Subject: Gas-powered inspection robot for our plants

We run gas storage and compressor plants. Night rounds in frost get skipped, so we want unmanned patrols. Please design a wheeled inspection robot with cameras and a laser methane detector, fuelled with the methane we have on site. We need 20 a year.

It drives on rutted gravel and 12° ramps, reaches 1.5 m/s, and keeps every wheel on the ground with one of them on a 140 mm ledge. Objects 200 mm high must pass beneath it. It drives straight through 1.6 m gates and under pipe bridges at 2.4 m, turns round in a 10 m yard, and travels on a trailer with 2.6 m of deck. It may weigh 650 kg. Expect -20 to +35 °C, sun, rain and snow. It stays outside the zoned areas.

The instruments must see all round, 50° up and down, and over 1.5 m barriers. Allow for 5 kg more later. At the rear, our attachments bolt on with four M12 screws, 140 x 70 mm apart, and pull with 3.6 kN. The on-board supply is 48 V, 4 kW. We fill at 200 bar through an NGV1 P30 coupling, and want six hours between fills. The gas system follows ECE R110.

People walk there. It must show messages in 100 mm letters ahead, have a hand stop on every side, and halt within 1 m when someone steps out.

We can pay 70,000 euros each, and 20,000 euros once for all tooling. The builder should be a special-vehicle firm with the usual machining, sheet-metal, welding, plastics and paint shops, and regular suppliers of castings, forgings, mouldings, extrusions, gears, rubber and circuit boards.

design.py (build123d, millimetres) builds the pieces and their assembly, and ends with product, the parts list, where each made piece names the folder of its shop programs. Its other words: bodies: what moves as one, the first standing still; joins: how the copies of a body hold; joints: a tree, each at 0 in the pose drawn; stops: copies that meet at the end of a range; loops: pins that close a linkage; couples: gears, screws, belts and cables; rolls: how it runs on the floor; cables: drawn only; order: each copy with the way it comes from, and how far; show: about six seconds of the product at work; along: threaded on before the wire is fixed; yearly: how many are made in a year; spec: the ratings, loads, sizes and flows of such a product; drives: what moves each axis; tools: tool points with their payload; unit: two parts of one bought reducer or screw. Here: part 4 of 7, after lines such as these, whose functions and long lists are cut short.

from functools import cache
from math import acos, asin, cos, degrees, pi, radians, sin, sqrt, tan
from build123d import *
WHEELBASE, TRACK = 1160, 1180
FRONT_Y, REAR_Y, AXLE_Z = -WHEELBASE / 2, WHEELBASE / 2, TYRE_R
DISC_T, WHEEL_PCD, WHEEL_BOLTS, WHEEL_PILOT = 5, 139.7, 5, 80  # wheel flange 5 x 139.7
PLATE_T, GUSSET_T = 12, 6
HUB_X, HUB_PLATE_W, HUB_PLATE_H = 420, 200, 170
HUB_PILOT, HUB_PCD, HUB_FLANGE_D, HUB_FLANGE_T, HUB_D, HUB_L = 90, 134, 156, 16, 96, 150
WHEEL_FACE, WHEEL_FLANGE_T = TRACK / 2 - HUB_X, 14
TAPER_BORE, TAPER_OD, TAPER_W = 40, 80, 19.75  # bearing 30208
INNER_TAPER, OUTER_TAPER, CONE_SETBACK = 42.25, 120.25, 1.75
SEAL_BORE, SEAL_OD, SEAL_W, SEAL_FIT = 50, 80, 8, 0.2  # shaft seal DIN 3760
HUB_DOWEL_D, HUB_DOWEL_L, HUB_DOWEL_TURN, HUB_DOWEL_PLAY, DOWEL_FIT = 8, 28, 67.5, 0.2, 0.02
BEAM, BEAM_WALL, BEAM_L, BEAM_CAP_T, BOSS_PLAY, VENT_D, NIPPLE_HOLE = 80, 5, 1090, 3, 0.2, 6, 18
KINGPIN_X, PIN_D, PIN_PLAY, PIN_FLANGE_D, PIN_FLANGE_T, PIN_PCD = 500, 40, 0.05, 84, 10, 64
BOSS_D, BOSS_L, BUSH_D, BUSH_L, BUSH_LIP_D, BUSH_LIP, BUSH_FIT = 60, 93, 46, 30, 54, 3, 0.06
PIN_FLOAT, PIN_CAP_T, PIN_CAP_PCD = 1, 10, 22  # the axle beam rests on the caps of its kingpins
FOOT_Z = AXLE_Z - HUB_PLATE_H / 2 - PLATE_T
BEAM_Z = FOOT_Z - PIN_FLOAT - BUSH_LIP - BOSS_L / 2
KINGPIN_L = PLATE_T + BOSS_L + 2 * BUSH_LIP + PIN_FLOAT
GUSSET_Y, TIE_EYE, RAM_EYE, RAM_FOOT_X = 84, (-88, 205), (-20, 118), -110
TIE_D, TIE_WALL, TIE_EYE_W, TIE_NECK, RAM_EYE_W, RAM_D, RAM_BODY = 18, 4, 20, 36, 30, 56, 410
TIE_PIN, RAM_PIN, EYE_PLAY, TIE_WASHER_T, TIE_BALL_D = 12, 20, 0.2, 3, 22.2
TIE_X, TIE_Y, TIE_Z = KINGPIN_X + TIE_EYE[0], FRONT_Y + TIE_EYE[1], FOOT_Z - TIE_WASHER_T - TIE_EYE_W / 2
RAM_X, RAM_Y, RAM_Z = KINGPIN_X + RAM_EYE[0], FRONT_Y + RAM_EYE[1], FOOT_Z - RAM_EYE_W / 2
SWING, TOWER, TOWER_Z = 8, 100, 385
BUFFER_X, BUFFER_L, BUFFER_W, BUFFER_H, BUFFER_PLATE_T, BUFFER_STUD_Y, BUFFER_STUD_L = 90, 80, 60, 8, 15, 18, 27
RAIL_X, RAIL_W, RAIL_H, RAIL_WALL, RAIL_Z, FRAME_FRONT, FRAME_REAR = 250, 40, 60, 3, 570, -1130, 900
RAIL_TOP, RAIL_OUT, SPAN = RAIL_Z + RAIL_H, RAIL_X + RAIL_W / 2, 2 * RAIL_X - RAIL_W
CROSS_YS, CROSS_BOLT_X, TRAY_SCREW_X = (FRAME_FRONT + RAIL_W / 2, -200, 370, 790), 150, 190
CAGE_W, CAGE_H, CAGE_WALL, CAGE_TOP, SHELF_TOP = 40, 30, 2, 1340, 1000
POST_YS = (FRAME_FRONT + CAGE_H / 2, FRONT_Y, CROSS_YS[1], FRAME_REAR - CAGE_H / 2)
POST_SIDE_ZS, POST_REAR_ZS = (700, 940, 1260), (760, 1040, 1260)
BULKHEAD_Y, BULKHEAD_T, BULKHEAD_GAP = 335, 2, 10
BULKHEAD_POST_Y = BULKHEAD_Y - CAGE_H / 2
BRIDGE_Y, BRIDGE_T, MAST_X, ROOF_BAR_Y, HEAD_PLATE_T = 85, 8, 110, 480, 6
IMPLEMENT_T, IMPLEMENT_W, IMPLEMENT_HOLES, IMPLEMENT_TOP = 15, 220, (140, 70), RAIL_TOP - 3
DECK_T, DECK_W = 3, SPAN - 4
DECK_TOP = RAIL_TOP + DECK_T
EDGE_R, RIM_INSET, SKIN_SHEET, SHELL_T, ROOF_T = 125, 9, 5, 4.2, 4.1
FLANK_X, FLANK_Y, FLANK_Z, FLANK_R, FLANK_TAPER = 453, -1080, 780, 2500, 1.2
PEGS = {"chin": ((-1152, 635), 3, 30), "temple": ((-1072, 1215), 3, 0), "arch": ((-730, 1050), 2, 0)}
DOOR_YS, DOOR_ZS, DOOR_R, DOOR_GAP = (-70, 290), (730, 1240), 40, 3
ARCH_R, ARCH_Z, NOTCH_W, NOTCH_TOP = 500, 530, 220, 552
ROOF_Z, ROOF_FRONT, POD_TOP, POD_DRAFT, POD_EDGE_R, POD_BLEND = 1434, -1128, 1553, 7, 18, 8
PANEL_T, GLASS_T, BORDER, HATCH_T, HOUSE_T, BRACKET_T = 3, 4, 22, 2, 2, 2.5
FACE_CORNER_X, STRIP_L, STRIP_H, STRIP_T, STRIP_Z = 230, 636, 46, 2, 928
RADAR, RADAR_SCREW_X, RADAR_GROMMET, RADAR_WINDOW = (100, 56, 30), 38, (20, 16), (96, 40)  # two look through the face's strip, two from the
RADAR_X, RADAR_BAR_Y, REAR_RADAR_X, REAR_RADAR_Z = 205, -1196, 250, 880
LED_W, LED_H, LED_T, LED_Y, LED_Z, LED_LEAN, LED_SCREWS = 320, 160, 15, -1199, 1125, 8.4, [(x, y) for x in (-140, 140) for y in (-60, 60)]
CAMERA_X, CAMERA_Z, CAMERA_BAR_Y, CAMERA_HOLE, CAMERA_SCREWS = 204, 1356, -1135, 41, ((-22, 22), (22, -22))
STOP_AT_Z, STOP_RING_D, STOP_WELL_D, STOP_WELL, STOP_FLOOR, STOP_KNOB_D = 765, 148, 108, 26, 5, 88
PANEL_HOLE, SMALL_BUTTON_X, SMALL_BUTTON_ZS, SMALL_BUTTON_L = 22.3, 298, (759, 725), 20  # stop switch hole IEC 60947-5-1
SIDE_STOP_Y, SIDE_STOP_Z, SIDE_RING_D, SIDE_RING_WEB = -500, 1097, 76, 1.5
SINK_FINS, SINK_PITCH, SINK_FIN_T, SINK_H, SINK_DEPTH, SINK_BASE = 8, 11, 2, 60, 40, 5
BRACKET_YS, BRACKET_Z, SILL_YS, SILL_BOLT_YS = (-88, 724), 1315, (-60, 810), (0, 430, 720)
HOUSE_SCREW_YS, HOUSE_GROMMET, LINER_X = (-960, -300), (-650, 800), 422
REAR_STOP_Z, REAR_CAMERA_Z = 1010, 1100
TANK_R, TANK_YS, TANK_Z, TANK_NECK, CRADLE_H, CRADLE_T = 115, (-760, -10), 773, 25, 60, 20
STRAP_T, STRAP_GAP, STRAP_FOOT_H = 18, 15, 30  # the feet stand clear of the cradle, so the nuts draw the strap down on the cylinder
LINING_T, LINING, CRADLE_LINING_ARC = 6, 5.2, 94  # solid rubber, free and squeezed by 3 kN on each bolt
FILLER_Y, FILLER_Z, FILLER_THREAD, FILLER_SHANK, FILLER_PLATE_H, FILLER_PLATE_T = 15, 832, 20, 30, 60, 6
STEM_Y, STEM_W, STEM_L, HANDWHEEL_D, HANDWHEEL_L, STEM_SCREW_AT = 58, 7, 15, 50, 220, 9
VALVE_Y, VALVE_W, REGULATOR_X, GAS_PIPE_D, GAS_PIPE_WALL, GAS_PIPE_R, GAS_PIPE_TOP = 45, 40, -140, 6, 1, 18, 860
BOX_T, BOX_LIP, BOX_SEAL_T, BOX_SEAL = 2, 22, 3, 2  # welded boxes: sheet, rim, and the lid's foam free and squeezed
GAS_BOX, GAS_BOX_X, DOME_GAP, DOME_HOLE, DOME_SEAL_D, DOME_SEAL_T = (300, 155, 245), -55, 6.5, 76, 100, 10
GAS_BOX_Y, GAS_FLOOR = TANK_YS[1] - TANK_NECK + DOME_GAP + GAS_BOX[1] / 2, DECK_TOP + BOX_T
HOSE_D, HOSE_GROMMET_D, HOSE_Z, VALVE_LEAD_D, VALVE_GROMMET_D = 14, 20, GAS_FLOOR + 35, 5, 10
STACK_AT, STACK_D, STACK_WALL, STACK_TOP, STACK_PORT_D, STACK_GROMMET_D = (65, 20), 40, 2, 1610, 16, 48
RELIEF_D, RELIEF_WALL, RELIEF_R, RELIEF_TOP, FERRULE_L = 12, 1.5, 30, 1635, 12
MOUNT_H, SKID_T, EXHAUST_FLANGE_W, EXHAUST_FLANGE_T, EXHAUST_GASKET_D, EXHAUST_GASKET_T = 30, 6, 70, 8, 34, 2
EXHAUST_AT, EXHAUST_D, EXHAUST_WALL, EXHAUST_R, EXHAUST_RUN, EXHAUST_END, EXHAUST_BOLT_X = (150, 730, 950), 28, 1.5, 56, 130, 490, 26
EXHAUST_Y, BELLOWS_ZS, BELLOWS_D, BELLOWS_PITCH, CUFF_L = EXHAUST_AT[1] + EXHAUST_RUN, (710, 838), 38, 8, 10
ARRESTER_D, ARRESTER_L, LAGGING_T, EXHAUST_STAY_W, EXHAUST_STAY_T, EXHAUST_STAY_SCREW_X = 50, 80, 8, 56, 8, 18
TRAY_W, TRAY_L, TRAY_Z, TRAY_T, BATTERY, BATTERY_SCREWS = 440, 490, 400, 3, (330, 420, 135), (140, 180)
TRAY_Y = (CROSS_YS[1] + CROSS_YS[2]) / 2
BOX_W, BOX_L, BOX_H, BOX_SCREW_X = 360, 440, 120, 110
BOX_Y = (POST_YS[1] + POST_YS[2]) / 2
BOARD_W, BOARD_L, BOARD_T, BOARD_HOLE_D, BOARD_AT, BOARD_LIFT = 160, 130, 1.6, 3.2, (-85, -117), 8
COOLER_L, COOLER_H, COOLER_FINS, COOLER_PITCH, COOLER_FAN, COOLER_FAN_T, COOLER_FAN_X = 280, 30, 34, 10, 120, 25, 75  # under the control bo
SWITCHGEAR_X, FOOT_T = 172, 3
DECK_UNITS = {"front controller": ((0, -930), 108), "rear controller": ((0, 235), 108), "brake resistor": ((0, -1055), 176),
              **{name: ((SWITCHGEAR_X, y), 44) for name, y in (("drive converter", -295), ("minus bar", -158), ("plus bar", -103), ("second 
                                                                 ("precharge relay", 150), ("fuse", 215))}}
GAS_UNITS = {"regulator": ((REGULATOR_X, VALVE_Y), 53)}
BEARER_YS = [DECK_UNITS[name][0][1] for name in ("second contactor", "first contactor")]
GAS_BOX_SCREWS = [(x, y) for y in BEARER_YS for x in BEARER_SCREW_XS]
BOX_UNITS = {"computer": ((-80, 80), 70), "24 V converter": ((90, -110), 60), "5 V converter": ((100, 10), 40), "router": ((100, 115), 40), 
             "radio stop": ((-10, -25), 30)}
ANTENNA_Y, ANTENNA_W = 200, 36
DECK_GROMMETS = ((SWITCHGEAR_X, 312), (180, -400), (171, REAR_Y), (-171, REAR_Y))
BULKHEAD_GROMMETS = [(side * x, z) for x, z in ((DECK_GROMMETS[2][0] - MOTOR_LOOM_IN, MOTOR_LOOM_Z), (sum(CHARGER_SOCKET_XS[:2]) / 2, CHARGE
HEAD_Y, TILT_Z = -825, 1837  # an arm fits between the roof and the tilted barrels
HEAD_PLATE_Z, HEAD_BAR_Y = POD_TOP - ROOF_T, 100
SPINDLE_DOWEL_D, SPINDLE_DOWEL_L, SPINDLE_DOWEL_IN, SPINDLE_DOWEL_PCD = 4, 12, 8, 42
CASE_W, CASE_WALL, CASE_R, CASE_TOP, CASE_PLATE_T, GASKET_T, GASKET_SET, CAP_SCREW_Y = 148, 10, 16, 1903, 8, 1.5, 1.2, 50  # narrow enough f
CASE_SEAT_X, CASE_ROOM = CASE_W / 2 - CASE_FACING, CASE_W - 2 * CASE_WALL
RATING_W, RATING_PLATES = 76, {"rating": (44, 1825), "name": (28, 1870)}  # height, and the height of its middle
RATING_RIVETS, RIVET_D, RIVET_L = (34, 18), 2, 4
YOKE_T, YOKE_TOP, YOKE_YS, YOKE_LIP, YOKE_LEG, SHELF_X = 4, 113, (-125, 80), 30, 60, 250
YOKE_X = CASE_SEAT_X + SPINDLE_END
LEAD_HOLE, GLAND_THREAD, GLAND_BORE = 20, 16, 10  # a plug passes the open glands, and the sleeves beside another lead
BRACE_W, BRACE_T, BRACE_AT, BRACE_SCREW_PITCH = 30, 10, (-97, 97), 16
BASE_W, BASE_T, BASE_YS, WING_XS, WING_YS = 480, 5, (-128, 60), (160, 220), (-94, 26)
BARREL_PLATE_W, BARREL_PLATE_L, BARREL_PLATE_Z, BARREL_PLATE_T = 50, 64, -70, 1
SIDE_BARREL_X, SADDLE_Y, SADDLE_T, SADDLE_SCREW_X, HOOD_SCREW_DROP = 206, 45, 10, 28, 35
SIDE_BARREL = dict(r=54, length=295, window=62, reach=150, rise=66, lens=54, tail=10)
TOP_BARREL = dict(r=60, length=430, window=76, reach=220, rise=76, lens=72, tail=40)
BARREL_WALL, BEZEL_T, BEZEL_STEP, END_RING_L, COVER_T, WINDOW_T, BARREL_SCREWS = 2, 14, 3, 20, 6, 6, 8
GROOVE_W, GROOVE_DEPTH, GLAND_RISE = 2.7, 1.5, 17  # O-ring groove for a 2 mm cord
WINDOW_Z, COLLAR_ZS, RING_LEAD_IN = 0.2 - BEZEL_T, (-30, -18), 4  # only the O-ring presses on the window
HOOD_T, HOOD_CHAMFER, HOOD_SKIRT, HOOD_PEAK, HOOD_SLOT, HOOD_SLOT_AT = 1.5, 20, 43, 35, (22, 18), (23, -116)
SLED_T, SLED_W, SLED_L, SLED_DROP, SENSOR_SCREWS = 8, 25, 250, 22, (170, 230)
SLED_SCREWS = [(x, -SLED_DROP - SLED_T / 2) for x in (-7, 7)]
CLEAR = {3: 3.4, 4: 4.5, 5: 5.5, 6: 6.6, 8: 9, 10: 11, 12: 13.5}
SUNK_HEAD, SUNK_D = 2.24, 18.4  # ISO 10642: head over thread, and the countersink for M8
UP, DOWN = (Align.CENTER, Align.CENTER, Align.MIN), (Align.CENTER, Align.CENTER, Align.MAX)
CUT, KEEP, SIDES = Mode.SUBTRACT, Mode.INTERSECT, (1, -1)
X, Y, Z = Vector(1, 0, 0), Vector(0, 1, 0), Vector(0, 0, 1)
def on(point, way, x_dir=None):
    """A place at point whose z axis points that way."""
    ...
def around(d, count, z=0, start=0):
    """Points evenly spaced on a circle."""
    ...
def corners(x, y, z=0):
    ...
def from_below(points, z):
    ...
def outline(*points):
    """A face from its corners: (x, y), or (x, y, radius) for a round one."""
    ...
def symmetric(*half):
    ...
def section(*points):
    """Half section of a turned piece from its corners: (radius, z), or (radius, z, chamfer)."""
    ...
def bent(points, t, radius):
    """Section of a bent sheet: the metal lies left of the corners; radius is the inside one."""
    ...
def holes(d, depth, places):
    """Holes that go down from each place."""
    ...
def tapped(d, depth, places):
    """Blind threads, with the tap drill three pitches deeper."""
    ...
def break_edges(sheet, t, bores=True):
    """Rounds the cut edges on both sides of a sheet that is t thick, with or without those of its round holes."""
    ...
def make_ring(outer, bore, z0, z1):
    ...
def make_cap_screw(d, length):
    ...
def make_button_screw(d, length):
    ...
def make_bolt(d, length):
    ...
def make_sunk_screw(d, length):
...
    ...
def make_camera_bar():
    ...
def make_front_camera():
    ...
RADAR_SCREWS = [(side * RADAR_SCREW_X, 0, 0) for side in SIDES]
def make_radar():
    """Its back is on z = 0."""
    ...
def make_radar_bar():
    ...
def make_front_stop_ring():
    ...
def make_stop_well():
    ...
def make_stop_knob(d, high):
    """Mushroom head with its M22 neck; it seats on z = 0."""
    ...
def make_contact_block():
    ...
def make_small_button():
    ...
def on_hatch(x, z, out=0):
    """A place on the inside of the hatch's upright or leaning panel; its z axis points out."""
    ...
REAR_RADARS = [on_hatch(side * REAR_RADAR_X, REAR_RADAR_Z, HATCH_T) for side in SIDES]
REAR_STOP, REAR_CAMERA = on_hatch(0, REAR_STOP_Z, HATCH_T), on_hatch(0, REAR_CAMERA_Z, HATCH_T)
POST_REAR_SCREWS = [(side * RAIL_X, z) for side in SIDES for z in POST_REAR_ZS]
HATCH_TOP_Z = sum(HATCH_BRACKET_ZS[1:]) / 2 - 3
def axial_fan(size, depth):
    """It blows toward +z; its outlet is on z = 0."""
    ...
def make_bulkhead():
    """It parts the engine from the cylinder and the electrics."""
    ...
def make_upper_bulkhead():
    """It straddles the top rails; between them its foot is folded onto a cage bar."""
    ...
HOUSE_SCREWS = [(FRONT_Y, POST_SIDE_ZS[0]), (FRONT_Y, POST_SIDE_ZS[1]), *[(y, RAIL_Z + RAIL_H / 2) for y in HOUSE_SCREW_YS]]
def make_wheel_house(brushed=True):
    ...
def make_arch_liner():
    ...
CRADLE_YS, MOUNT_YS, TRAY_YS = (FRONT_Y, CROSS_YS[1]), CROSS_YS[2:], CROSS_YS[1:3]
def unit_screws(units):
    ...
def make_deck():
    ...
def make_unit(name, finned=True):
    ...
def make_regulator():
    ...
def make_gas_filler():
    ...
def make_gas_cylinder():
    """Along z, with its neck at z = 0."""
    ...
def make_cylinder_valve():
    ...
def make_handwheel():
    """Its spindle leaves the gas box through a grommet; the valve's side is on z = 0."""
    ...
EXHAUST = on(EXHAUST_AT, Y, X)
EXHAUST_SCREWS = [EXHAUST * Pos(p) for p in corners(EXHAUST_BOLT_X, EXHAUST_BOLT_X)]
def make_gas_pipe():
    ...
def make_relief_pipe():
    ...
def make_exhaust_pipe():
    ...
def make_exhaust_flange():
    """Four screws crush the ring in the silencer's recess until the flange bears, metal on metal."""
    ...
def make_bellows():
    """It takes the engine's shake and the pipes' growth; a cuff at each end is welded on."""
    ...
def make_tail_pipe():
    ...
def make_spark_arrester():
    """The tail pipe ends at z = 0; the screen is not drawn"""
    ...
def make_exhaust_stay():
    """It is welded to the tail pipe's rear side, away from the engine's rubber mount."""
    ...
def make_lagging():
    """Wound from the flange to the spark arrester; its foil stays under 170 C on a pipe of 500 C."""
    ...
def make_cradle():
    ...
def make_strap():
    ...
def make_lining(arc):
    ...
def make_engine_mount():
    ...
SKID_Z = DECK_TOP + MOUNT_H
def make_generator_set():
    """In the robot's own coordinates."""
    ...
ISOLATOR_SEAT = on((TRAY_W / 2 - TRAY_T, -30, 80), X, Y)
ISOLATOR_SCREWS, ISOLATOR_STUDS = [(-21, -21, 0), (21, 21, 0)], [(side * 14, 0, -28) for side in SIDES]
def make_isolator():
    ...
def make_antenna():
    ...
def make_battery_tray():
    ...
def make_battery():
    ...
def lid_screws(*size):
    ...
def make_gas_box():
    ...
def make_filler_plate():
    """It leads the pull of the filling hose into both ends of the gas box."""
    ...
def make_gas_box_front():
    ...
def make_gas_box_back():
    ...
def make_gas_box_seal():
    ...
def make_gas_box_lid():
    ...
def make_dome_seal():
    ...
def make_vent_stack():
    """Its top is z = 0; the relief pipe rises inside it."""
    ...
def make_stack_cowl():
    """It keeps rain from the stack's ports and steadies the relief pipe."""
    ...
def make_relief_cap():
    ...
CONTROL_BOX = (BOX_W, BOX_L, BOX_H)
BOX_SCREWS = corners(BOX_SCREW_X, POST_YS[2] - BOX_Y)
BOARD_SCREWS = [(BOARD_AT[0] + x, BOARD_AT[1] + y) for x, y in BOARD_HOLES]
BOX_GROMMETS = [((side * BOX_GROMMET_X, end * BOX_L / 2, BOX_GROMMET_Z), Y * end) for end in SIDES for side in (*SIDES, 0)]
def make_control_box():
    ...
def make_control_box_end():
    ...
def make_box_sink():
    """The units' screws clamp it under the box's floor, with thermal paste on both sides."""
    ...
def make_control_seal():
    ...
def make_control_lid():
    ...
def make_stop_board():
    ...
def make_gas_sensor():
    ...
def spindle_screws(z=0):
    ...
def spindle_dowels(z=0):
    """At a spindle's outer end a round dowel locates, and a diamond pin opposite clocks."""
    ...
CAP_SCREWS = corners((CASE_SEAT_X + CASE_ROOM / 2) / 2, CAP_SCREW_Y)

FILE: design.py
def case_top(t, opening=False):
    with BuildPart() as plate:
        with BuildSketch():
            RectangleRounded(CASE_W, CASE_W, CASE_R)
            if opening:
                RectangleRounded(CASE_ROOM - 6, CASE_ROOM, CASE_R - CASE_WALL, mode=CUT)
            with Locations(*CAP_SCREWS):
                Circle(CLEAR[4] / 2, mode=CUT)
        extrude(amount=t)
    return plate.part


def make_case_cap():
    return case_top(COVER_T)


def make_case_gasket():
    return case_top(GASKET_T, opening=True)


def label(kind):
    with BuildPart() as plate:
        with BuildSketch():
            RectangleRounded(RATING_W, RATING_PLATES[kind][0], 3)
        extrude(amount=HOOD_T)
    return plate.part


def make_rating_plate():
    with BuildPart() as plate:
        add(label("rating"))
        holes(RIVET_D + 0.2, HOOD_T, corners(*RATING_RIVETS, HOOD_T))
    return plate.part


def make_plate_rivet():
    r = RIVET_D / 2 + 0.02
    with BuildPart() as rivet:
        revolve(Plane.XZ * outline((0, -RIVET_L), (r, -RIVET_L, 0.3), (r, 0), (1.85, 0), (1.85, 1.3, 1.2), (0, 1.3)), Axis.Z)
    return rivet.part


def make_name_plate():
    return label("name")


SHELF_DROP = SIDE_BARREL["rise"]
SADDLE_SCREWS = corners(SADDLE_SCREW_X, SADDLE_Y)


def brace_screws(x):
    return [on((side * x, BRACE_AT[0] + end * BRACE_SCREW_PITCH / 2, BRACE_AT[1]), X * side) for side in SIDES for end in SIDES]


def make_yoke(brushed=True):
    """The tilt axis is its x axis."""
    front, rear = YOKE_YS
    under, start = YOKE_TOP - YOKE_T, front + 2 * YOKE_T + 1
    with BuildPart() as yoke:
        half = [(YOKE_X, under), (YOKE_X, -SHELF_DROP - YOKE_T), (SHELF_X, -SHELF_DROP - YOKE_T)]
        extrude(Plane.XZ.offset(-start) * bent([(-x, z) for x, z in half[::-1]] + half, YOKE_T, YOKE_T), rear - start, dir=Y)
        with BuildSketch(Plane.YZ):
            add(outline((start, YOKE_TOP), (start, under - 20), (-YOKE_LEG, 0), (-YOKE_LEG, -100), (YOKE_LEG, -100), (YOKE_LEG, 0), (rear, under - 20), (rear, YOKE_TOP)))
        extrude(amount=SHELF_X, both=True, mode=KEEP)
        extrude(Plane.YZ * bent([(0, YOKE_TOP), (front, YOKE_TOP), (front, YOKE_TOP - YOKE_LIP)], YOKE_T, YOKE_T), YOKE_X - YOKE_T - 1, both=True)
        with BuildSketch(Plane.XZ.offset(-front)):
            with Locations((0, YOKE_TOP - 19)):
                SlotOverall(210, 6)
        extrude(amount=-YOKE_T, mode=CUT)
        holes(LEAD_HOLE, 2 * SHELF_X, [on((SHELF_X, 0, 0), X)])
        holes(CLEAR[5], 2 * SHELF_X, [on((SHELF_X, y, z), X) for y, z, _ in spindle_screws()])
        holes(SPINDLE_DOWEL_D + DOWEL_FIT, YOKE_T, [on((YOKE_X + YOKE_T, y, z), X) for y, z, _ in spindle_dowels()])
        holes(CLEAR[5], YOKE_T, brace_screws(YOKE_X + YOKE_T))
        holes(CLEAR[6], YOKE_T, [(x + side * SIDE_BARREL_X, y, YOKE_TOP if side == 0 else -SHELF_DROP) for side in (-1, 0, 1) for x, y, _ in SADDLE_SCREWS])
        if brushed:
            break_edges(yoke, YOKE_T, bores=False)
    return yoke.part


def make_yoke_brace():
    with BuildPart() as brace:
        with Locations((0, *BRACE_AT)):
            Box(2 * YOKE_X, BRACE_W, BRACE_T)
        tapped(5, 14, brace_screws(YOKE_X))
    return brace.part


def make_barrel_base(brushed=True):
    """Either of its wings takes a later instrument of 5 kg."""
    with BuildPart() as base:
        with BuildSketch():
            add(symmetric((BASE_W / 2, BASE_YS[0], 20), (BASE_W / 2, BASE_YS[1], 20)))
            with Locations(*SADDLE_SCREWS, *[(side * x, y) for side in SIDES for x in WING_XS for y in WING_YS]):
                Circle(CLEAR[6] / 2, mode=CUT)
        extrude(amount=BASE_T)
        if brushed:
            break_edges(base, BASE_T, bores=False)
    return base.part


# A barrel looks along +z with y up; its bezel's front is at z = 0.
def barrel_screws(r, z=0):
    return around(2 * r - 17, BARREL_SCREWS, z)


def groove_d(r):
    return 2 * r - 33


def barrel_tube(r, length, **_):
    return make_ring(2 * r, 2 * (r - BARREL_WALL), COVER_T + END_RING_L - length, -BEZEL_T - END_RING_L)


def make_side_tube():
    with BuildPart() as tube:
        add(barrel_tube(**SIDE_BARREL))
        holes(LEAD_HOLE, 8, [on((SIDE_BARREL["r"], 0, -SIDE_BARREL["reach"]), X)])
    return tube.part


def make_top_tube():
    return barrel_tube(**TOP_BARREL)


def make_barrel_plate():
    """It is rolled about its x axis."""
    r = TOP_BARREL["r"]
    with BuildSketch(Plane.XZ) as view:
        RectangleRounded(BARREL_PLATE_L, BARREL_PLATE_W, 8)
    drum = Face.extrude(Edge.make_three_point_arc((-r, 0, -r), (-r, -r, 0), (-r, 0, r)), X * 2 * r)
    skin = (drum & Solid.extrude(view.sketch.face(), Y * -2 * r)).face()
    with BuildPart() as plate:
        thicken(skin if skin.normal_at().Y < 0 else -skin, BARREL_PLATE_T)
    return plate.part


def end_ring(r, **_):
    spigot = r - BARREL_WALL - 0.1
    with BuildPart() as ring:
        revolve(section((r - 20, 0, 0.5), (r, 0, 0.5), (r, -END_RING_L), (spigot, -END_RING_L), (spigot, -END_RING_L - 5, 0.8), (r - 8, -END_RING_L - 5), (r - 8, -END_RING_L), (r - 20, -END_RING_L, RING_LEAD_IN)), Axis.Z)
        add(make_ring(groove_d(r) + GROOVE_W, groove_d(r) - GROOVE_W, -GROOVE_DEPTH, 0), mode=CUT)
        tapped(4, 11, barrel_screws(r))
    return ring.part


def make_side_ring():
    return end_ring(**SIDE_BARREL)


def make_top_ring():
    return end_ring(**TOP_BARREL)


def bezel(r, window, **_):
    with BuildPart() as ring:
        revolve(section((r - 3, 0, 0.5), (r, 0, 0.8), (r, -BEZEL_T, 0.5), (r - 13.8, -BEZEL_T, 0.3), (r - 13.8, WINDOW_Z + WINDOW_T), (window / 2, WINDOW_Z + WINDOW_T), (window / 2, -BEZEL_STEP, 2), (r - 3, -BEZEL_STEP)), Axis.Z)
        holes(CLEAR[4], BEZEL_T, barrel_screws(r))
    return ring.part


def make_side_bezel():
    return bezel(**SIDE_BARREL)


def make_top_bezel():
    return bezel(**TOP_BARREL)


def make_window(r, **_):
    return make_ring(2 * r - 28, 0, WINDOW_Z, WINDOW_Z + WINDOW_T)


def collar_groove(r):
    """Its root diameter and its two walls."""
    middle = sum(COLLAR_ZS) / 2
    return round(2 * (r - 20 - GROOVE_DEPTH)), middle - GROOVE_W / 2, middle + GROOVE_W / 2


def collar(r, lens, **_):
    """On its O-ring it carries the instrument's lens in the front ring."""
    (back, front), bore, outer = COLLAR_ZS, lens / 2 + 0.05, r - 20.1
    with BuildPart() as ring:
        revolve(section((bore, back, 0.5), (outer, back, 0.5), (outer, front, 1), (bore, front, 0.5)), Axis.Z)
        add(make_ring(2 * r, *collar_groove(r)), mode=CUT)
    return ring.part


def make_side_collar():
    return collar(**SIDE_BARREL)


def make_top_collar():
    return collar(**TOP_BARREL)


def back_cover(r, **_):
    with BuildPart() as cover:
        with BuildSketch():
            Circle(r)
            with Locations(*barrel_screws(r), *SLED_SCREWS):
                Circle(CLEAR[4] / 2, mode=CUT)
            with Locations((0, GLAND_RISE)):
                Circle(GLAND_THREAD / 2, mode=CUT)
        extrude(amount=COVER_T)
    return cover.part


def make_side_cover():
    return back_cover(**SIDE_BARREL)


def make_top_cover():
    return back_cover(**TOP_BARREL)


def saddle(r, rise, **_):
    with BuildPart() as plate:
        with BuildSketch():
            add(symmetric((r - 12, -rise), (r + 1, -HOOD_SKIRT - 4), (r + 1, -25)))
            Circle(r, mode=CUT)
        extrude(amount=SADDLE_T / 2, both=True)
        tapped(6, 11, [on((side * SADDLE_SCREW_X, -rise, 0), -Y) for side in SIDES])
        tapped(4, 8, [on((side * (r + 1), -HOOD_SCREW_DROP, 0), X * side) for side in SIDES])
    return plate.part


def make_side_saddle():
    return saddle(**SIDE_BARREL)


def make_top_saddle():
    return saddle(TOP_BARREL["r"], TOP_BARREL["rise"] - BASE_T)


def hood(brushed, r, length, reach, tail, lead_side=0, **_):
    inner, tail = r + 1, -length - tail
    half = [(inner - HOOD_CHAMFER, inner), (inner, inner - HOOD_CHAMFER), (inner, -HOOD_SKIRT)]
    knee = inner - HOOD_CHAMFER - 8
    with BuildPart() as shade:
        extrude(Plane.XY.offset(tail) * bent([(-x, y) for x, y in half[::-1]] + half, HOOD_T, 2), HOOD_PEAK - tail, dir=Z)
        with BuildSketch(Plane.YZ):
            add(outline((knee, HOOD_PEAK), (-HOOD_SKIRT, -60), (-HOOD_SKIRT, HOOD_PEAK)))
            add(outline((0, tail), (-HOOD_SKIRT, tail + 50), (-HOOD_SKIRT, tail)))
        extrude(amount=2 * r, both=True, mode=CUT)
        holes(CLEAR[4], 4 * r, [on((2 * r, -HOOD_SCREW_DROP, side * SADDLE_Y - reach), X) for side in SIDES])
        if lead_side:
            holes(LEAD_HOLE + 2, 10, [on((lead_side * (inner + 5), 0, -reach), X * lead_side)])
        if brushed:
            break_edges(shade, HOOD_T)
    return shade.part


def make_right_hood(brushed=True):
    return hood(brushed, **SIDE_BARREL, lead_side=-1)


def make_left_hood(brushed=True):
    return hood(brushed, **SIDE_BARREL, lead_side=1)


def make_top_hood(brushed=True):
    with BuildPart() as shade:
        add(hood(brushed=False, **TOP_BARREL))
        with BuildSketch(Plane.YZ):
            with Locations(HOOD_SLOT_AT):
                RectangleRounded(*HOOD_SLOT, 4)
        extrude(amount=2 * TOP_BARREL["r"], both=True, mode=CUT)
        if brushed:
            break_edges(shade, HOOD_T)
    return shade.part


def make_sled():
    """A flat bar that stands on the back cover's inside, z = 0."""
    with BuildPart() as sled:
        with Locations((0, SLED_SCREWS[0][1])):
            Box(SLED_W, SLED_T, SLED_L, align=UP)
        tapped(4, 12, from_below(SLED_SCREWS, 0))
        holes(CLEAR[4], SLED_T, [on((0, -SLED_DROP, z), Y) for z in SENSOR_SCREWS])
    return sled.part


def make_instrument(lens, length, **_):
    """Camera or laser; like the sled, it is measured from the back cover's inside."""
    front = length - COVER_T - BEZEL_T - 3
    with BuildPart() as instrument:
        with BuildSketch(Plane.XY.offset(SENSOR_SCREWS[0] - 12)):
            RectangleRounded(2 * SLED_DROP, 2 * SLED_DROP, 5)
        extrude(amount=SLED_L + 14 - SENSOR_SCREWS[0])
        add(make_ring(lens, 0, SLED_L + 2, front))
        holes(lens - 8, 4, [(0, 0, front)])
        holes(4, 10, [on((0, -SLED_DROP, z), -Y) for z in SENSOR_SCREWS])
    return instrument.part


# ================================================================ places; pairs are listed right (+x) first, hubs front first
HUB_SIDES = SIDES * 2
HUBS = [on((side * HUB_X, y, AXLE_Z), X * side, Y * side) for y in (FRONT_Y, REAR_Y) for side in SIDES]
TYRE_TURNS = (3, 11, 8, 0)
KINGPINS = [Pos(side * KINGPIN_X, FRONT_Y, FOOT_Z + PLATE_T) for side in SIDES]
BOSSES = [Pos(side * KINGPIN_X, FRONT_Y, BEAM_Z) for side in SIDES] + [on((0, FRONT_Y, BEAM_Z), Y, -X)]
SWING_PIN = on((0, FRONT_Y - TOWER / 2 - PLATE_T, BEAM_Z), -Y, X)
TAPERS = [Pos(0, 0, OUTER_TAPER), on((0, 0, INNER_TAPER + TAPER_W), -Z)]
BUFFERS = [Pos(0, FRONT_Y, BEAM_Z) * Rot(0, -side * SWING, 0) * Pos(side * BUFFER_X, 0, BEAM / 2 + BUFFER_H) for side in SIDES]
ROOF_BAR_YS = (HEAD_Y - HEAD_BAR_Y, HEAD_Y + HEAD_BAR_Y, ROOF_BAR_Y)
TANK = on((0, TANK_YS[1], TANK_Z), Y, X)
TAIL_PIPE = Pos(EXHAUST_AT[0], EXHAUST_Y)
ISOLATOR = Pos(0, TRAY_Y, TRAY_Z) * ISOLATOR_SEAT
BOX, GAS = Pos(0, BOX_Y, SHELF_TOP), Pos(GAS_BOX_X, GAS_BOX_Y, DECK_TOP)
GAS_BACK, GAS_SIDE = GAS_BOX_Y + GAS_BOX[1] / 2, GAS_BOX_X - GAS_BOX[0] / 2
FILLER, STEM = on((GAS_SIDE - FILLER_PLATE_T, FILLER_Y, FILLER_Z), -X, Y), on((-VALVE_W / 2, STEM_Y, TANK_Z), -X, Z)
FRONT_RADARS = [on((side * RADAR_X, RADAR_BAR_Y, STRIP_Z), -Y, X) for side in SIDES]
BULKHEAD_SCREWS = [on((x, BULKHEAD_Y, z), Y) for x, z in POST_REAR_SCREWS] + [Pos(side * BOX_SCREW_X, BULKHEAD_POST_Y, CAGE_TOP) for side in SIDES]
CAMERAS = [on((side * CAMERA_X, CAMERA_BAR_Y, CAMERA_Z), -Y, X) for side in SIDES]
NECKS = [Pos(0, HEAD_Y, HEAD_PLATE_Z)] + [on((side * CASE_SEAT_X, HEAD_Y, TILT_Z), X * side, Y * side) for side in SIDES]
DRIVES = NECKS[:2]
HEAD = Pos(0, HEAD_Y, TILT_Z)
SIDE_BARRELS = [HEAD * on((side * SIDE_BARREL_X, -SIDE_BARREL["reach"], 0), -Y, X) for side in SIDES]
TOP = HEAD * on((0, -TOP_BARREL["reach"], YOKE_TOP + TOP_BARREL["rise"]), -Y, X)
BARRELS = list(zip([*SIDE_BARRELS, TOP], (SIDE_BARREL, SIDE_BARREL, TOP_BARREL)))
BACKS = [place * Pos(0, 0, COVER_T - size["length"]) for place, size in BARRELS]
BARREL_ENDS = [[place * Pos(0, 0, -BEZEL_T), back * on((0, 0, 0), -Z, X)] for (place, _), back in zip(BARRELS, BACKS)]
SADDLES = [[place * Pos(0, 0, side * SADDLE_Y - size["reach"]) for side in SIDES] for place, size in BARRELS]


def bracket_places(k):
    return [on((side * RAIL_X, BRACKET_YS[k], CAGE_TOP), (FLANK.z_dir.X, side * FLANK.z_dir.Y, 0), (side * FLANK.x_dir.X, FLANK.x_dir.Y, 0)) for side in SIDES]


def door_place(side):
    seat = on_flank(sum(DOOR_YS) / 2, FLANK_Z + FLANK_R * sin(sum(DOOR_LEANS) / 2), 0, side)
    return on(seat.position, seat.z_axis.direction, (-FLANK.z_dir.X, -side * FLANK.z_dir.Y, 0)) * Rot(-90, 0, 0)


DOORS = [door_place(side) for side in SIDES]


def unit_place(name):
    return Pos(*DECK_UNITS[name][0], DECK_TOP) if name in DECK_UNITS else BOX * Pos(*BOX_UNITS[name][0], BOX_T)


def at(places, piece):
    return [(p if isinstance(p, Location) else Pos(p)) * piece for p in places]


def each(places, within, piece):
    """A copy at each inner place of each outer one."""
    return [outer * (p if isinstance(p, Location) else Pos(p)) * piece for outer in places for p in within]


if __name__ == "__main__":
    rail_z = RAIL_Z + RAIL_H / 2
    cross_bolts = lambda ys: [(side * CROSS_BOLT_X, y) for y in ys for side in SIDES]
    side_r, top_r = SIDE_BARREL["r"], TOP_BARREL["r"]
    assembly = Compound(children=[
        *at([(side * RAIL_X, 0, rail_z) for side in SIDES], make_rail()),  # Rail
        *at([(0, y, rail_z) for y in CROSS_YS], make_cross_member()),  # Cross member
        Pos(0, FRONT_Y, rail_z) * make_pivot_member(),  # Pivot member-1
        *at([(0, y, RAIL_TOP - CAGE_H / 2) for y in BEARER_YS], make_deck_bearer()),  # Deck bearer
        *at([(*p, RAIL_TOP) for p in GAS_BOX_SCREWS], make_rivet_nut(5)),  # Bearer nut
        *at([(*p, RAIL_Z) for p in cross_bolts((*CROSS_YS, FRONT_Y)) + [(side * RAIL_X, y) for side in SIDES for y in SILL_BOLT_YS]], make_crush_sleeve()),  # Crush sleeve
        Pos(0, FRONT_Y, TOWER_Z) * make_pivot_tower(),  # Pivot tower-1
        *at(BUFFERS, make_buffer_plate()),  # Buffer plate
        *at([on((0, FRONT_Y + end * TOWER / 2, BEAM_Z), Y * end, X * -end) for end in SIDES], make_pivot_cheek()),  # Pivot cheek
        *at([on((0, REAR_Y + end * (BRIDGE_Y + BRIDGE_T / 2), 0), -Y, X) for end in SIDES], make_rear_bridge()),  # Rear bridge
        *at([on((side * RAIL_X, REAR_Y, AXLE_Z), X, Y) for side in SIDES], make_bridge_web()),  # Bridge web
        on((0, FRAME_REAR, 0), Y, -X) * make_implement_plate(),  # Implement plate-1
        *at([(side * RAIL_X, y, RAIL_TOP) for side in SIDES for y in POST_YS] + [(side * RAIL_X, BULKHEAD_POST_Y, RAIL_TOP) for side in SIDES], make_post()),  # Post
        *at([(side * RAIL_X, 0, CAGE_TOP - CAGE_H / 2) for side in SIDES], make_top_rail()),  # Top rail
        *at([on((side * RAIL_OUT, POST_YS[0], z), X * side) for side in SIDES for z in POST_SIDE_ZS], make_rivet_nut(5)),  # Face nut
        *at([on((side * RAIL_OUT, *p), X * side) for side in SIDES for p in HOUSE_SCREWS], make_rivet_nut(5)),  # House nut
        *at([on((x, FRAME_REAR, z), Y) for x, z in POST_REAR_SCREWS] + [on_hatch(side * RAIL_X, HATCH_TOP_Z) for side in SIDES], make_rivet_nut(5)),  # Hatch nut
        *at(BULKHEAD_SCREWS, make_rivet_nut(5)),  # Bulkhead nut
        *at([(side * RAIL_X, y, CAGE_TOP) for side in SIDES for y in BRACKET_YS], make_rivet_nut(5)),  # Shell nut
        *at([(side * BOX_SCREW_X, y, SHELF_TOP) for y in POST_YS[1:3] for side in SIDES], make_rivet_nut(5)),  # Box nut
        *at(from_below([(side * TRAY_SCREW_X, y) for y in TRAY_YS for side in SIDES], RAIL_Z), make_rivet_nut(6)),  # Tray nut
        *at([(0, y, SHELF_TOP - CAGE_H / 2) for y in POST_YS[1:3]] + [(0, y, CAGE_TOP - CAGE_H / 2) for y in (*ROOF_BAR_YS, BULKHEAD_POST_Y)], make_cage_bar()),  # Cage bar
        *at([(side * MAST_X, y, CAGE_TOP) for y in ROOF_BAR_YS for side in SIDES], make_mast()),  # Mast
        NECKS[0] * make_head_plate(),  # Head plate-1
        Pos(0, ROOF_BAR_Y, HEAD_PLATE_Z) * make_roof_plate(),  # Roof plate-1
        *at(BUFFERS, make_buffer()),  # Swing buffer
        *each(BUFFERS, [(x, y, BUFFER_PLATE_T) for x, y, _ in BUFFER_STUDS], make_nut(8, 13, 6.8, 2.4)),  # Buffer nut

        Pos(0, FRONT_Y, BEAM_Z) * make_axle_beam(),  # Axle beam-1
        *at([on((side * BEAM_L / 2, FRONT_Y, BEAM_Z), X * side, Y) for side in SIDES], make_beam_cap()),  # Beam cap
        *at(BOSSES, make_axle_boss()),  # Axle boss
        *each(BOSSES, [on((0, 0, end * BOSS_L / 2), Z * end) for end in SIDES], make_bush()),  # Bush
        *each(BOSSES, [NIPPLE_SEAT], make_grease_nipple()),  # Grease nipple
        Pos(RAM_FOOT_X, RAM_Y, RAM_Z - RAM_EYE_W / 2) * make_ram_lug(),  # Ram lug-1
        SWING_PIN * make_swing_pin(),  # Swing pin-1
        *at([pin * Pos(0, 0, -PLATE_T / 2) * Rot(0, turn, 0) for pin, turn in zip(KINGPINS, (0, 180))], make_knuckle_foot()),  # Knuckle foot
        *at([on((side * HUB_X, FRONT_Y + end * (GUSSET_Y + GUSSET_T / 2), FOOT_Z + PLATE_T), Y * -side, X * side) for side in SIDES for end in SIDES], make_knuckle_gusset()),  # Knuckle gusset
        *at(KINGPINS, make_kingpin()),  # Kingpin
        *each([*KINGPINS, SWING_PIN], around(PIN_PCD, 4, PIN_FLANGE_T, 45), make_cap_screw(8, 20)),  # Pin screw
        *each(KINGPINS, [(0, 0, -KINGPIN_L)], make_kingpin_cap()),  # Kingpin cap
        *each(KINGPINS, from_below(PIN_CAP_SCREWS, -KINGPIN_L - PIN_CAP_T), make_cap_screw(8, 25)),  # Kingpin screw
        on((0, TIE_Y, TIE_Z), X) * make_tie_rod(),  # Tie rod-1
        *at([Pos(side * TIE_X, TIE_Y, TIE_Z) * Rot(0, 0, 90 - 90 * side) for side in SIDES], make_rod_end()),  # Rod end
        *at([on((side * TIE_L / 2, TIE_Y, TIE_Z), X * side, Y) for side in SIDES], make_nut(12, 18, 6)),  # Jam nut
        *at([(side * TIE_X, TIE_Y, TIE_Z) for side in SIDES], make_rod_end_ball()),  # Rod end ball
        *at([(side * TIE_X, TIE_Y, FOOT_Z + PLATE_T) for side in SIDES], make_bolt(TIE_PIN, 60)),  # Tie rod pin
        *at([(side * TIE_X, TIE_Y, z) for side in SIDES for z in (FOOT_Z, TIE_Z - TIE_EYE_W / 2)], make_ring(24, 13, -TIE_WASHER_T, 0)),  # Tie washer
        *at(from_below([(side * TIE_X, TIE_Y) for side in SIDES], TIE_Z - TIE_EYE_W / 2 - TIE_WASHER_T), make_nut(12, 18, 10.8, 3.6)),  # Tie rod nut
        Pos(RAM_FOOT_X, RAM_Y, RAM_Z) * make_ram_case(),  # Steering ram-1
        Pos(RAM_X, RAM_Y, RAM_Z) * make_ram_rod(),  # Steering ram rod-1
        *at([Pos(RAM_FOOT_X, RAM_Y, RAM_Z - RAM_EYE_W / 2), on((RAM_X, RAM_Y, FOOT_Z), -Z)], make_shoulder_screw(RAM_PIN, RAM_EYE_W + EYE_PLAY)),  # Ram pin
        *at([on((RAM_FOOT_X, RAM_Y, RAM_Z - RAM_EYE_W / 2 - PLATE_T), -Z), (RAM_X, RAM_Y, FOOT_Z + PLATE_T)], make_nut(16, 24, 8)),  # Ram pin nut

        *at(HUBS, make_hub_plate()),  # Hub plate
        *each(HUBS, hub_dowel(-(PLATE_T + HUB_DOWEL_L) / 2), make_dowel(HUB_DOWEL_D, HUB_DOWEL_L)),  # Hub dowel
        *at(HUBS, make_hub_housing()),  # Hub housing

        *each(HUBS, from_below(around(HUB_PCD, 4), (SUNK_D - SUNK_HEAD * 8) / 2 - PLATE_T), make_sunk_screw(8, 25)),  # Housing screw
        *each(HUBS, TAPERS, make_bearing_cup()),  # Bearing cup
        *each(HUBS, TAPERS, make_bearing_cone()),  # Bearing cone
        *each(HUBS, [(0, 0, HUB_L - SEAL_W - 1)], make_shaft_seal()),  # Hub seal
        *at(HUBS, make_wheel_shaft()),  # Wheel shaft
        *at(HUBS, make_bearing_spacer()),  # Bearing spacer
        *each(HUBS, [(0, 0, INNER_TAPER)], make_lock_nut()),  # Lock nut
        *at(HUBS, make_gearbox()),  # Wheel gearbox
        *at(HUBS, make_gearbox_shaft()),  # Gearbox shaft
        *at(HUBS, make_wheel_motor()),  # Wheel motor
        *at(HUBS, make_wheel_rotor()),  # Wheel motor rotor
        *at(HUBS, make_wheel_brake()),  # Wheel brake
        *at(HUBS, make_wheel_encoder()),  # Wheel encoder
        *each(HUBS, [on(p, -Z) for p in around(HUB_PCD, 4, -PLATE_T - 12, 45)], make_cap_screw(10, 40)),  # Hub screw
        *each(HUBS, [(0, 0, WHEEL_FACE)], make_rim()),  # Rim
        *at([Pos(side * TRACK / 2, hub.position.Y, AXLE_Z) * Rot(turn, 0, 0) for side, hub, turn in zip(HUB_SIDES, HUBS, TYRE_TURNS)], make_tyre()),  # Tyre
        *each(HUBS, around(WHEEL_PCD, WHEEL_BOLTS, WHEEL_FACE + DISC_T), make_bolt(12, 20)),  # Wheel bolt

        Pos(0, 0, RAIL_TOP) * make_deck(),  # Deck-1
        *at([on((x, y, DECK_TOP), -Z) for x, y in DECK_GROMMETS], make_grommet(DECK_T)),  # Deck grommet
        *at([(*p, DECK_TOP) for p in unit_screws(DECK_UNITS | GAS_UNITS)], make_rivet_nut(5)),  # Deck nut
        *at([unit_place("front controller"), unit_place("rear controller")], make_unit("front controller")),  # Wheel controller
        unit_place("brake resistor") * make_unit("brake resistor", finned=False),  # Brake resistor-1
        *at([unit_place("first contactor"), unit_place("second contactor")], make_unit("first contactor", finned=False)),  # Contactor
        *at([unit_place("plus bar"), unit_place("minus bar")], make_unit("plus bar", finned=False)),  # Bus bar
        unit_place("resistor") * make_unit("resistor", finned=False),  # Precharge resistor-1
        unit_place("precharge relay") * make_unit("precharge relay", finned=False),  # Precharge relay-1
        unit_place("drive converter") * make_unit("drive converter"),  # Drive converter-1
        unit_place("fuse") * make_unit("fuse", finned=False),  # Main fuse-1
        *at([(*p, DECK_TOP + FOOT_T) for p in unit_screws(DECK_UNITS)], make_button_screw(5, 12)),  # Deck unit screw
        GAS * make_gas_box(),  # Gas box-1
        GAS * Rot(0, 0, 180) * make_gas_box_front(),  # Gas box front-1
        GAS * make_gas_box_back(),  # Gas box back-1
        *each([GAS], lid_screws(*GAS_BOX), make_rivet_nut(5)),  # Gas lid nut
        on((REGULATOR_X, GAS_BACK - BOX_T, HOSE_Z), Y) * make_grommet(BOX_T, HOSE_GROMMET_D, HOSE_D),  # Hose grommet-1
        on((GAS_SIDE + BOX_T, STEM_Y, TANK_Z), -X) * make_grommet(BOX_T, HOSE_GROMMET_D, HOSE_D - 0.8),  # Spindle grommet-1
        on((GAS_SIDE, GAS_BOX_Y, FILLER_Z), -X, Y) * make_filler_plate(),  # Filler plate-1
        on((0, GAS_BACK - BOX_T, TANK_Z), Y) * make_grommet(BOX_T, VALVE_GROMMET_D, VALVE_LEAD_D),  # Valve grommet-1
        on((0, GAS_BACK - GAS_BOX[1], TANK_Z), -Y) * make_dome_seal(),  # Dome seal-1
        Pos(REGULATOR_X, VALVE_Y, GAS_FLOOR) * make_regulator(),  # Gas regulator-1
        *at([(*p, GAS_FLOOR + FOOT_T) for p in unit_screws(GAS_UNITS)] + [(*p, GAS_FLOOR) for p in GAS_BOX_SCREWS], make_button_screw(5, 16)),  # Gas box screw
        FILLER * make_gas_filler(),  # Gas filler-1
        on((GAS_SIDE + BOX_T, FILLER_Y, FILLER_Z), X, Y) * make_nut(FILLER_THREAD, 27, 8),  # Filler nut-1
        *at(from_below(cross_bolts(CROSS_YS[:1]), RAIL_Z), make_bolt(8, 80)),  # Deck bolt
        *at([(0, y, DECK_TOP) for y in CRADLE_YS], make_cradle()),  # Cradle
        TANK * make_gas_cylinder(),  # Gas cylinder-1
        TANK * make_cylinder_valve(),  # Cylinder valve-1
        STEM * make_handwheel(),  # Valve handwheel-1
        STEM * on((STEM_W / 2 + 4, 0, STEM_SCREW_AT), X) * make_set_screw(4, 4),  # Stem screw-1
        *at([(0, y, TANK_Z) for y in CRADLE_YS], make_strap()),  # Strap
        *at([on((0, y, TANK_Z), -Y, X) for y in CRADLE_YS], make_lining(180)),  # Strap lining
        *at([on((0, y, TANK_Z), Y, X) * Rot(0, 0, 90 - CRADLE_LINING_ARC / 2) for y in CRADLE_YS], make_lining(CRADLE_LINING_ARC)),  # Cradle lining
        *at(from_below(cross_bolts(CRADLE_YS), RAIL_Z), make_bolt(8, 180)),  # Strap bolt
        *at([(*p, DECK_TOP) for p in cross_bolts(CROSS_YS[:1])] + [(*p, DECK_TOP + CRADLE_H) for p in cross_bolts(CRADLE_YS)], make_nut(8, 13, 6.8, 2.4)),  # Lock nut M8
        *at([(*p, DECK_TOP + CRADLE_H + STRAP_GAP + STRAP_FOOT_H) for p in cross_bolts(CRADLE_YS)], make_nut(8, 13, 6.8, 2.4)),  # Strap nut
        Pos(0, VALVE_Y, 0) * make_gas_pipe(),  # Gas pipe-1
        Pos(0, STACK_AT[1], 0) * make_relief_pipe(),  # Relief pipe-1
        GAS * Pos(0, 0, GAS_BOX[2]) * make_gas_box_seal(),  # Gas box seal-1
        GAS * Pos(0, 0, GAS_BOX[2] + BOX_SEAL) * make_gas_box_lid(),  # Gas box lid-1
        *each([GAS * Pos(0, 0, BOX_SEAL + BOX_T)], lid_screws(*GAS_BOX), make_button_screw(5, 12)),  # Gas lid screw
        Pos(*STACK_AT, STACK_TOP) * make_vent_stack(),  # Vent stack-1
        Pos(*STACK_AT, POD_TOP - ROOF_T) * make_grommet(ROOF_T, STACK_GROMMET_D, STACK_D - 1.4),  # Stack grommet-1
        Pos(*STACK_AT, STACK_TOP) * make_stack_cowl(),  # Stack cowl-1
        Pos(*STACK_AT, RELIEF_TOP) * make_relief_cap(),  # Relief cap-1
        Pos(0, BULKHEAD_Y) * make_bulkhead(),  # Bulkhead-1
        Pos(0, BULKHEAD_Y) * make_upper_bulkhead(),  # Upper bulkhead-1
        *each(BULKHEAD_SCREWS, [(0, 0, BULKHEAD_T)], make_button_screw(5, 10)),  # Bulkhead screw
        *at([on((x, BULKHEAD_Y, z), Y) for x, z in BULKHEAD_GROMMETS], make_grommet(BULKHEAD_T)),  # Bulkhead grommet
        *at([(*p, DECK_TOP) for p in cross_bolts(MOUNT_YS)], make_engine_mount()),  # Engine mount
        *at(from_below(cross_bolts(MOUNT_YS), RAIL_Z), make_ring(16, 8.4, 0, 1.6)),  # Mount washer
        *at(from_below(cross_bolts(MOUNT_YS), RAIL_Z - 1.6), make_bolt(8, 75)),  # Mount bolt
        Pos() * make_generator_set(),  # Generator set-1
        *at([(*p, SKID_Z + SKID_T) for p in cross_bolts(MOUNT_YS)], make_cap_screw(8, 16)),  # Engine screw
        EXHAUST * make_ring(EXHAUST_GASKET_D, EXHAUST_D + 0.2, -EXHAUST_GASKET_T, 0),  # Exhaust gasket-1
        Pos(EXHAUST_AT) * make_exhaust_pipe(),  # Exhaust pipe-1
        EXHAUST * make_exhaust_flange(),  # Exhaust flange-1
        TAIL_PIPE * make_bellows(),  # Exhaust bellows-1
        TAIL_PIPE * make_tail_pipe(),  # Tail pipe-1
        TAIL_PIPE * Pos(0, 0, EXHAUST_END) * make_spark_arrester(),  # Spark arrester-1
        TAIL_PIPE * Pos(0, 0, IMPLEMENT_TOP) * make_exhaust_stay(),  # Exhaust stay-1
        Pos(EXHAUST_AT) * make_lagging(),  # Exhaust lagging-1
        *at([seat * Pos(0, 0, EXHAUST_FLANGE_T) for seat in EXHAUST_SCREWS] + [(*p, IMPLEMENT_TOP + EXHAUST_STAY_T) for p in EXHAUST_STAY_SCREWS], make_cap_screw(6, 20)),  # Exhaust screw
        Pos(0, TRAY_Y, TRAY_Z) * make_battery_tray(),  # Battery tray-1
        Pos(0, TRAY_Y, TRAY_Z + TRAY_T) * make_battery(),  # Battery-1
        ISOLATOR * make_isolator(),  # Isolator-1
        *each([ISOLATOR], [(x, y, TRAY_T) for x, y, _ in ISOLATOR_SCREWS], make_button_screw(5, 12)),  # Isolator screw
        Pos(RAIL_X, ANTENNA_Y, CAGE_TOP) * make_antenna(),  # Antenna-1
        *at(from_below([(x, TRAY_Y + y) for x, y, _ in corners(*BATTERY_SCREWS)], TRAY_Z), make_button_screw(6, 12)),  # Battery screw
        *at(from_below([(side * TRAY_SCREW_X, y) for y in TRAY_YS for side in SIDES], RAIL_Z - TRAY_T), make_button_screw(6, 12)),  # Tray screw
        BOX * make_control_box(),  # Control box-1
        *each([BOX], [Rot(0, 0, 0), Rot(0, 0, 180)], make_control_box_end()),  # Control box end
        *each([BOX], [on(Vector(p) - way * BOX_T, way, X) for p, way in BOX_GROMMETS], make_cable_entry()),  # Box grommet
        unit_place("computer") * make_unit("computer"),  # Computer-1
        unit_place("24 V converter") * make_unit("24 V converter"),  # Converter 24 V-1
        unit_place("5 V converter") * make_unit("5 V converter"),  # Converter 5 V-1
        unit_place("router") * make_unit("router"),  # Router-1
        unit_place("safety relay") * make_unit("safety relay", finned=False),  # Safety relay-1
        unit_place("radio stop") * make_unit("radio stop", finned=False),  # Radio stop-1
        BOX * make_box_sink(),  # Box sink-1
        *each([BOX], [(side * COOLER_FAN_X, 0, -COOLER_H) for side in SIDES], axial_fan(COOLER_FAN, COOLER_FAN_T)),  # Box fan
        *each([BOX], from_below(unit_screws(BOX_UNITS), -SINK_BASE), make_cap_screw(4, 16)),  # Box unit screw
        *each([BOX], [(*p, 0) for p in BOARD_SCREWS], make_ring(4.2, 3, 0, BOARD_LIFT)),  # Board standoff
        BOX * Pos(*BOARD_AT, BOARD_LIFT) * make_stop_board(),  # Stop board-1
        *each([BOX], [(*p, BOARD_LIFT + BOARD_T) for p in BOARD_SCREWS], make_cap_screw(3, 8)),  # Board screw
        *each([BOX], [(x, y, BOX_T) for x, y, _ in BOX_SCREWS], make_button_screw(5, 10)),  # Box screw
        BOX * Pos(0, 0, BOX_H) * make_control_seal(),  # Control seal-1
        BOX * Pos(0, 0, BOX_H + BOX_SEAL) * make_control_lid(),  # Control lid-1
        *each([BOX * Pos(0, 0, BOX_SEAL + BOX_T)], lid_screws(*CONTROL_BOX), make_button_screw(5, 12)),  # Lid screw
        *each([BOX], lid_screws(*CONTROL_BOX), make_rivet_nut(5)),  # Lid nut
        on((0, ROOF_BAR_Y, HEAD_PLATE_Z - HEAD_PLATE_T), -Z, X) * make_gas_sensor(),  # Methane sensor-1
        *at(from_below([(side * 30, ROOF_BAR_Y) for side in SIDES], HEAD_PLATE_Z - HEAD_PLATE_T - 3), make_button_screw(4, 8)),  # Sensor screw

        *at([(side * (RAIL_OUT + PANEL_T / 2), 0, 0) for side in SIDES], make_face_cheek()),  # Face cheek
        Pos() * make_face_frame(),  # Face frame-1
        Pos() * make_lower_panel(),  # Lower panel-1
        LED_PLANE.offset(-LED_T).location * make_display_carrier(),  # Display carrier-1
        on((0, CAMERA_BAR_Y, CAMERA_Z), -Y, X) * make_camera_bar(),  # Camera bar-1
        on((0, RADAR_BAR_Y, STRIP_Z), -Y, X) * make_radar_bar(),  # Radar bar-1
        *at(FRONT_RADARS + REAR_RADARS, make_radar()),  # Safety radar
        *at([radar * Rot(180, 0, 0) for radar in FRONT_RADARS], make_grommet(PANEL_T, *RADAR_GROMMET)),  # Radar grommet
        *at([radar * Rot(180, 0, 0) for radar in REAR_RADARS], make_grommet(HATCH_T, *RADAR_GROMMET)),  # Hatch grommet
        *at([radar * p for radars, t in ((FRONT_RADARS, PANEL_T), (REAR_RADARS, HATCH_T)) for radar in radars for p in from_below(RADAR_SCREWS, -t)], make_button_screw(4, 10)),  # Radar screw
        *at([on((side * RAIL_OUT, *PEGS[name][0]), X * side, Y) for side in SIDES for name in ("chin", "temple")], make_peg_grommet(PANEL_T)),  # Cheek grommet
        *each([LED_PLANE.offset(-LED_T).location], LED_PLACES, make_led_module()),  # LED module
        *each([LED_PLANE.location], from_below(LED_HOLES, -LED_T - PANEL_T), make_cap_screw(3, 10)),  # LED screw
        *at(CAMERAS, make_front_camera()),  # Front camera
        *at([camera * p for camera, t in zip([*CAMERAS, REAR_CAMERA], (PANEL_T, PANEL_T, HATCH_T)) for p in from_below(CAMERA_SCREWS, -t)], make_cap_screw(3, 8)),  # Camera screw
        Pos() * make_face_surround(),  # Face surround-1
        Pos() * make_face_window(),  # Face window-1
        Pos() * make_camera_window(),  # Camera window-1
        Pos() * make_face_strip(),  # Face strip-1
        Pos() * make_face_seal(),  # Face seal-1
        on_panel(0, STOP_AT_Z) * make_front_stop_ring(),  # Front stop ring-1
        on_panel(0, STOP_AT_Z, -PANEL_T) * make_stop_well(),  # Stop well-1
        on_panel(0, STOP_AT_Z, -PANEL_T - STOP_WELL) * make_stop_knob(STOP_KNOB_D, 38),  # Front stop button-1
        *at([on_panel(0, STOP_AT_Z, -PANEL_T - STOP_WELL - STOP_FLOOR)] + [on_flank(SIDE_STOP_Y, SIDE_STOP_Z, SHELL_T + 0.05, side) for side in SIDES] + [on_hatch(0, REAR_STOP_Z)], make_contact_block()),  # Stop contacts
        *at([on_panel(SMALL_BUTTON_X, z) for z in SMALL_BUTTON_ZS], make_small_button()),  # Panel button
        *at([on_panel(SMALL_BUTTON_X, z, -PANEL_T - 3) for z in SMALL_BUTTON_ZS], make_nut(12, 15, 3)),  # Button nut
        *at([on((side * (RAIL_OUT + PANEL_T), POST_YS[0], z), X * side) for side in SIDES for z in POST_SIDE_ZS], make_button_screw(5, 10)),  # Face screw
        *at([(side * (RAIL_OUT + HOUSE_T / 2), 0, 0) for side in SIDES], make_wheel_house()),  # Wheel house
        *at([Pos(side * (RAIL_OUT + HOUSE_T), FRONT_Y, ARCH_Z) * Rot(0, 0, 90 - 90 * side) for side in SIDES], make_arch_liner()),  # Arch liner
        *at([on((side * RAIL_OUT, *HOUSE_GROMMET), X * side) for side in SIDES], make_grommet(HOUSE_T)),  # House grommet
        *at([on((side * RAIL_OUT, *PEGS["arch"][0]), X * side, Y) for side in SIDES], make_peg_grommet(HOUSE_T)),  # Arch grommet
        *at([on((side * (RAIL_OUT + HOUSE_T), *p), X * side) for side in SIDES for p in HOUSE_SCREWS], make_button_screw(5, 10)),  # House screw
        Pos() * make_right_shell(),  # Right shell-1
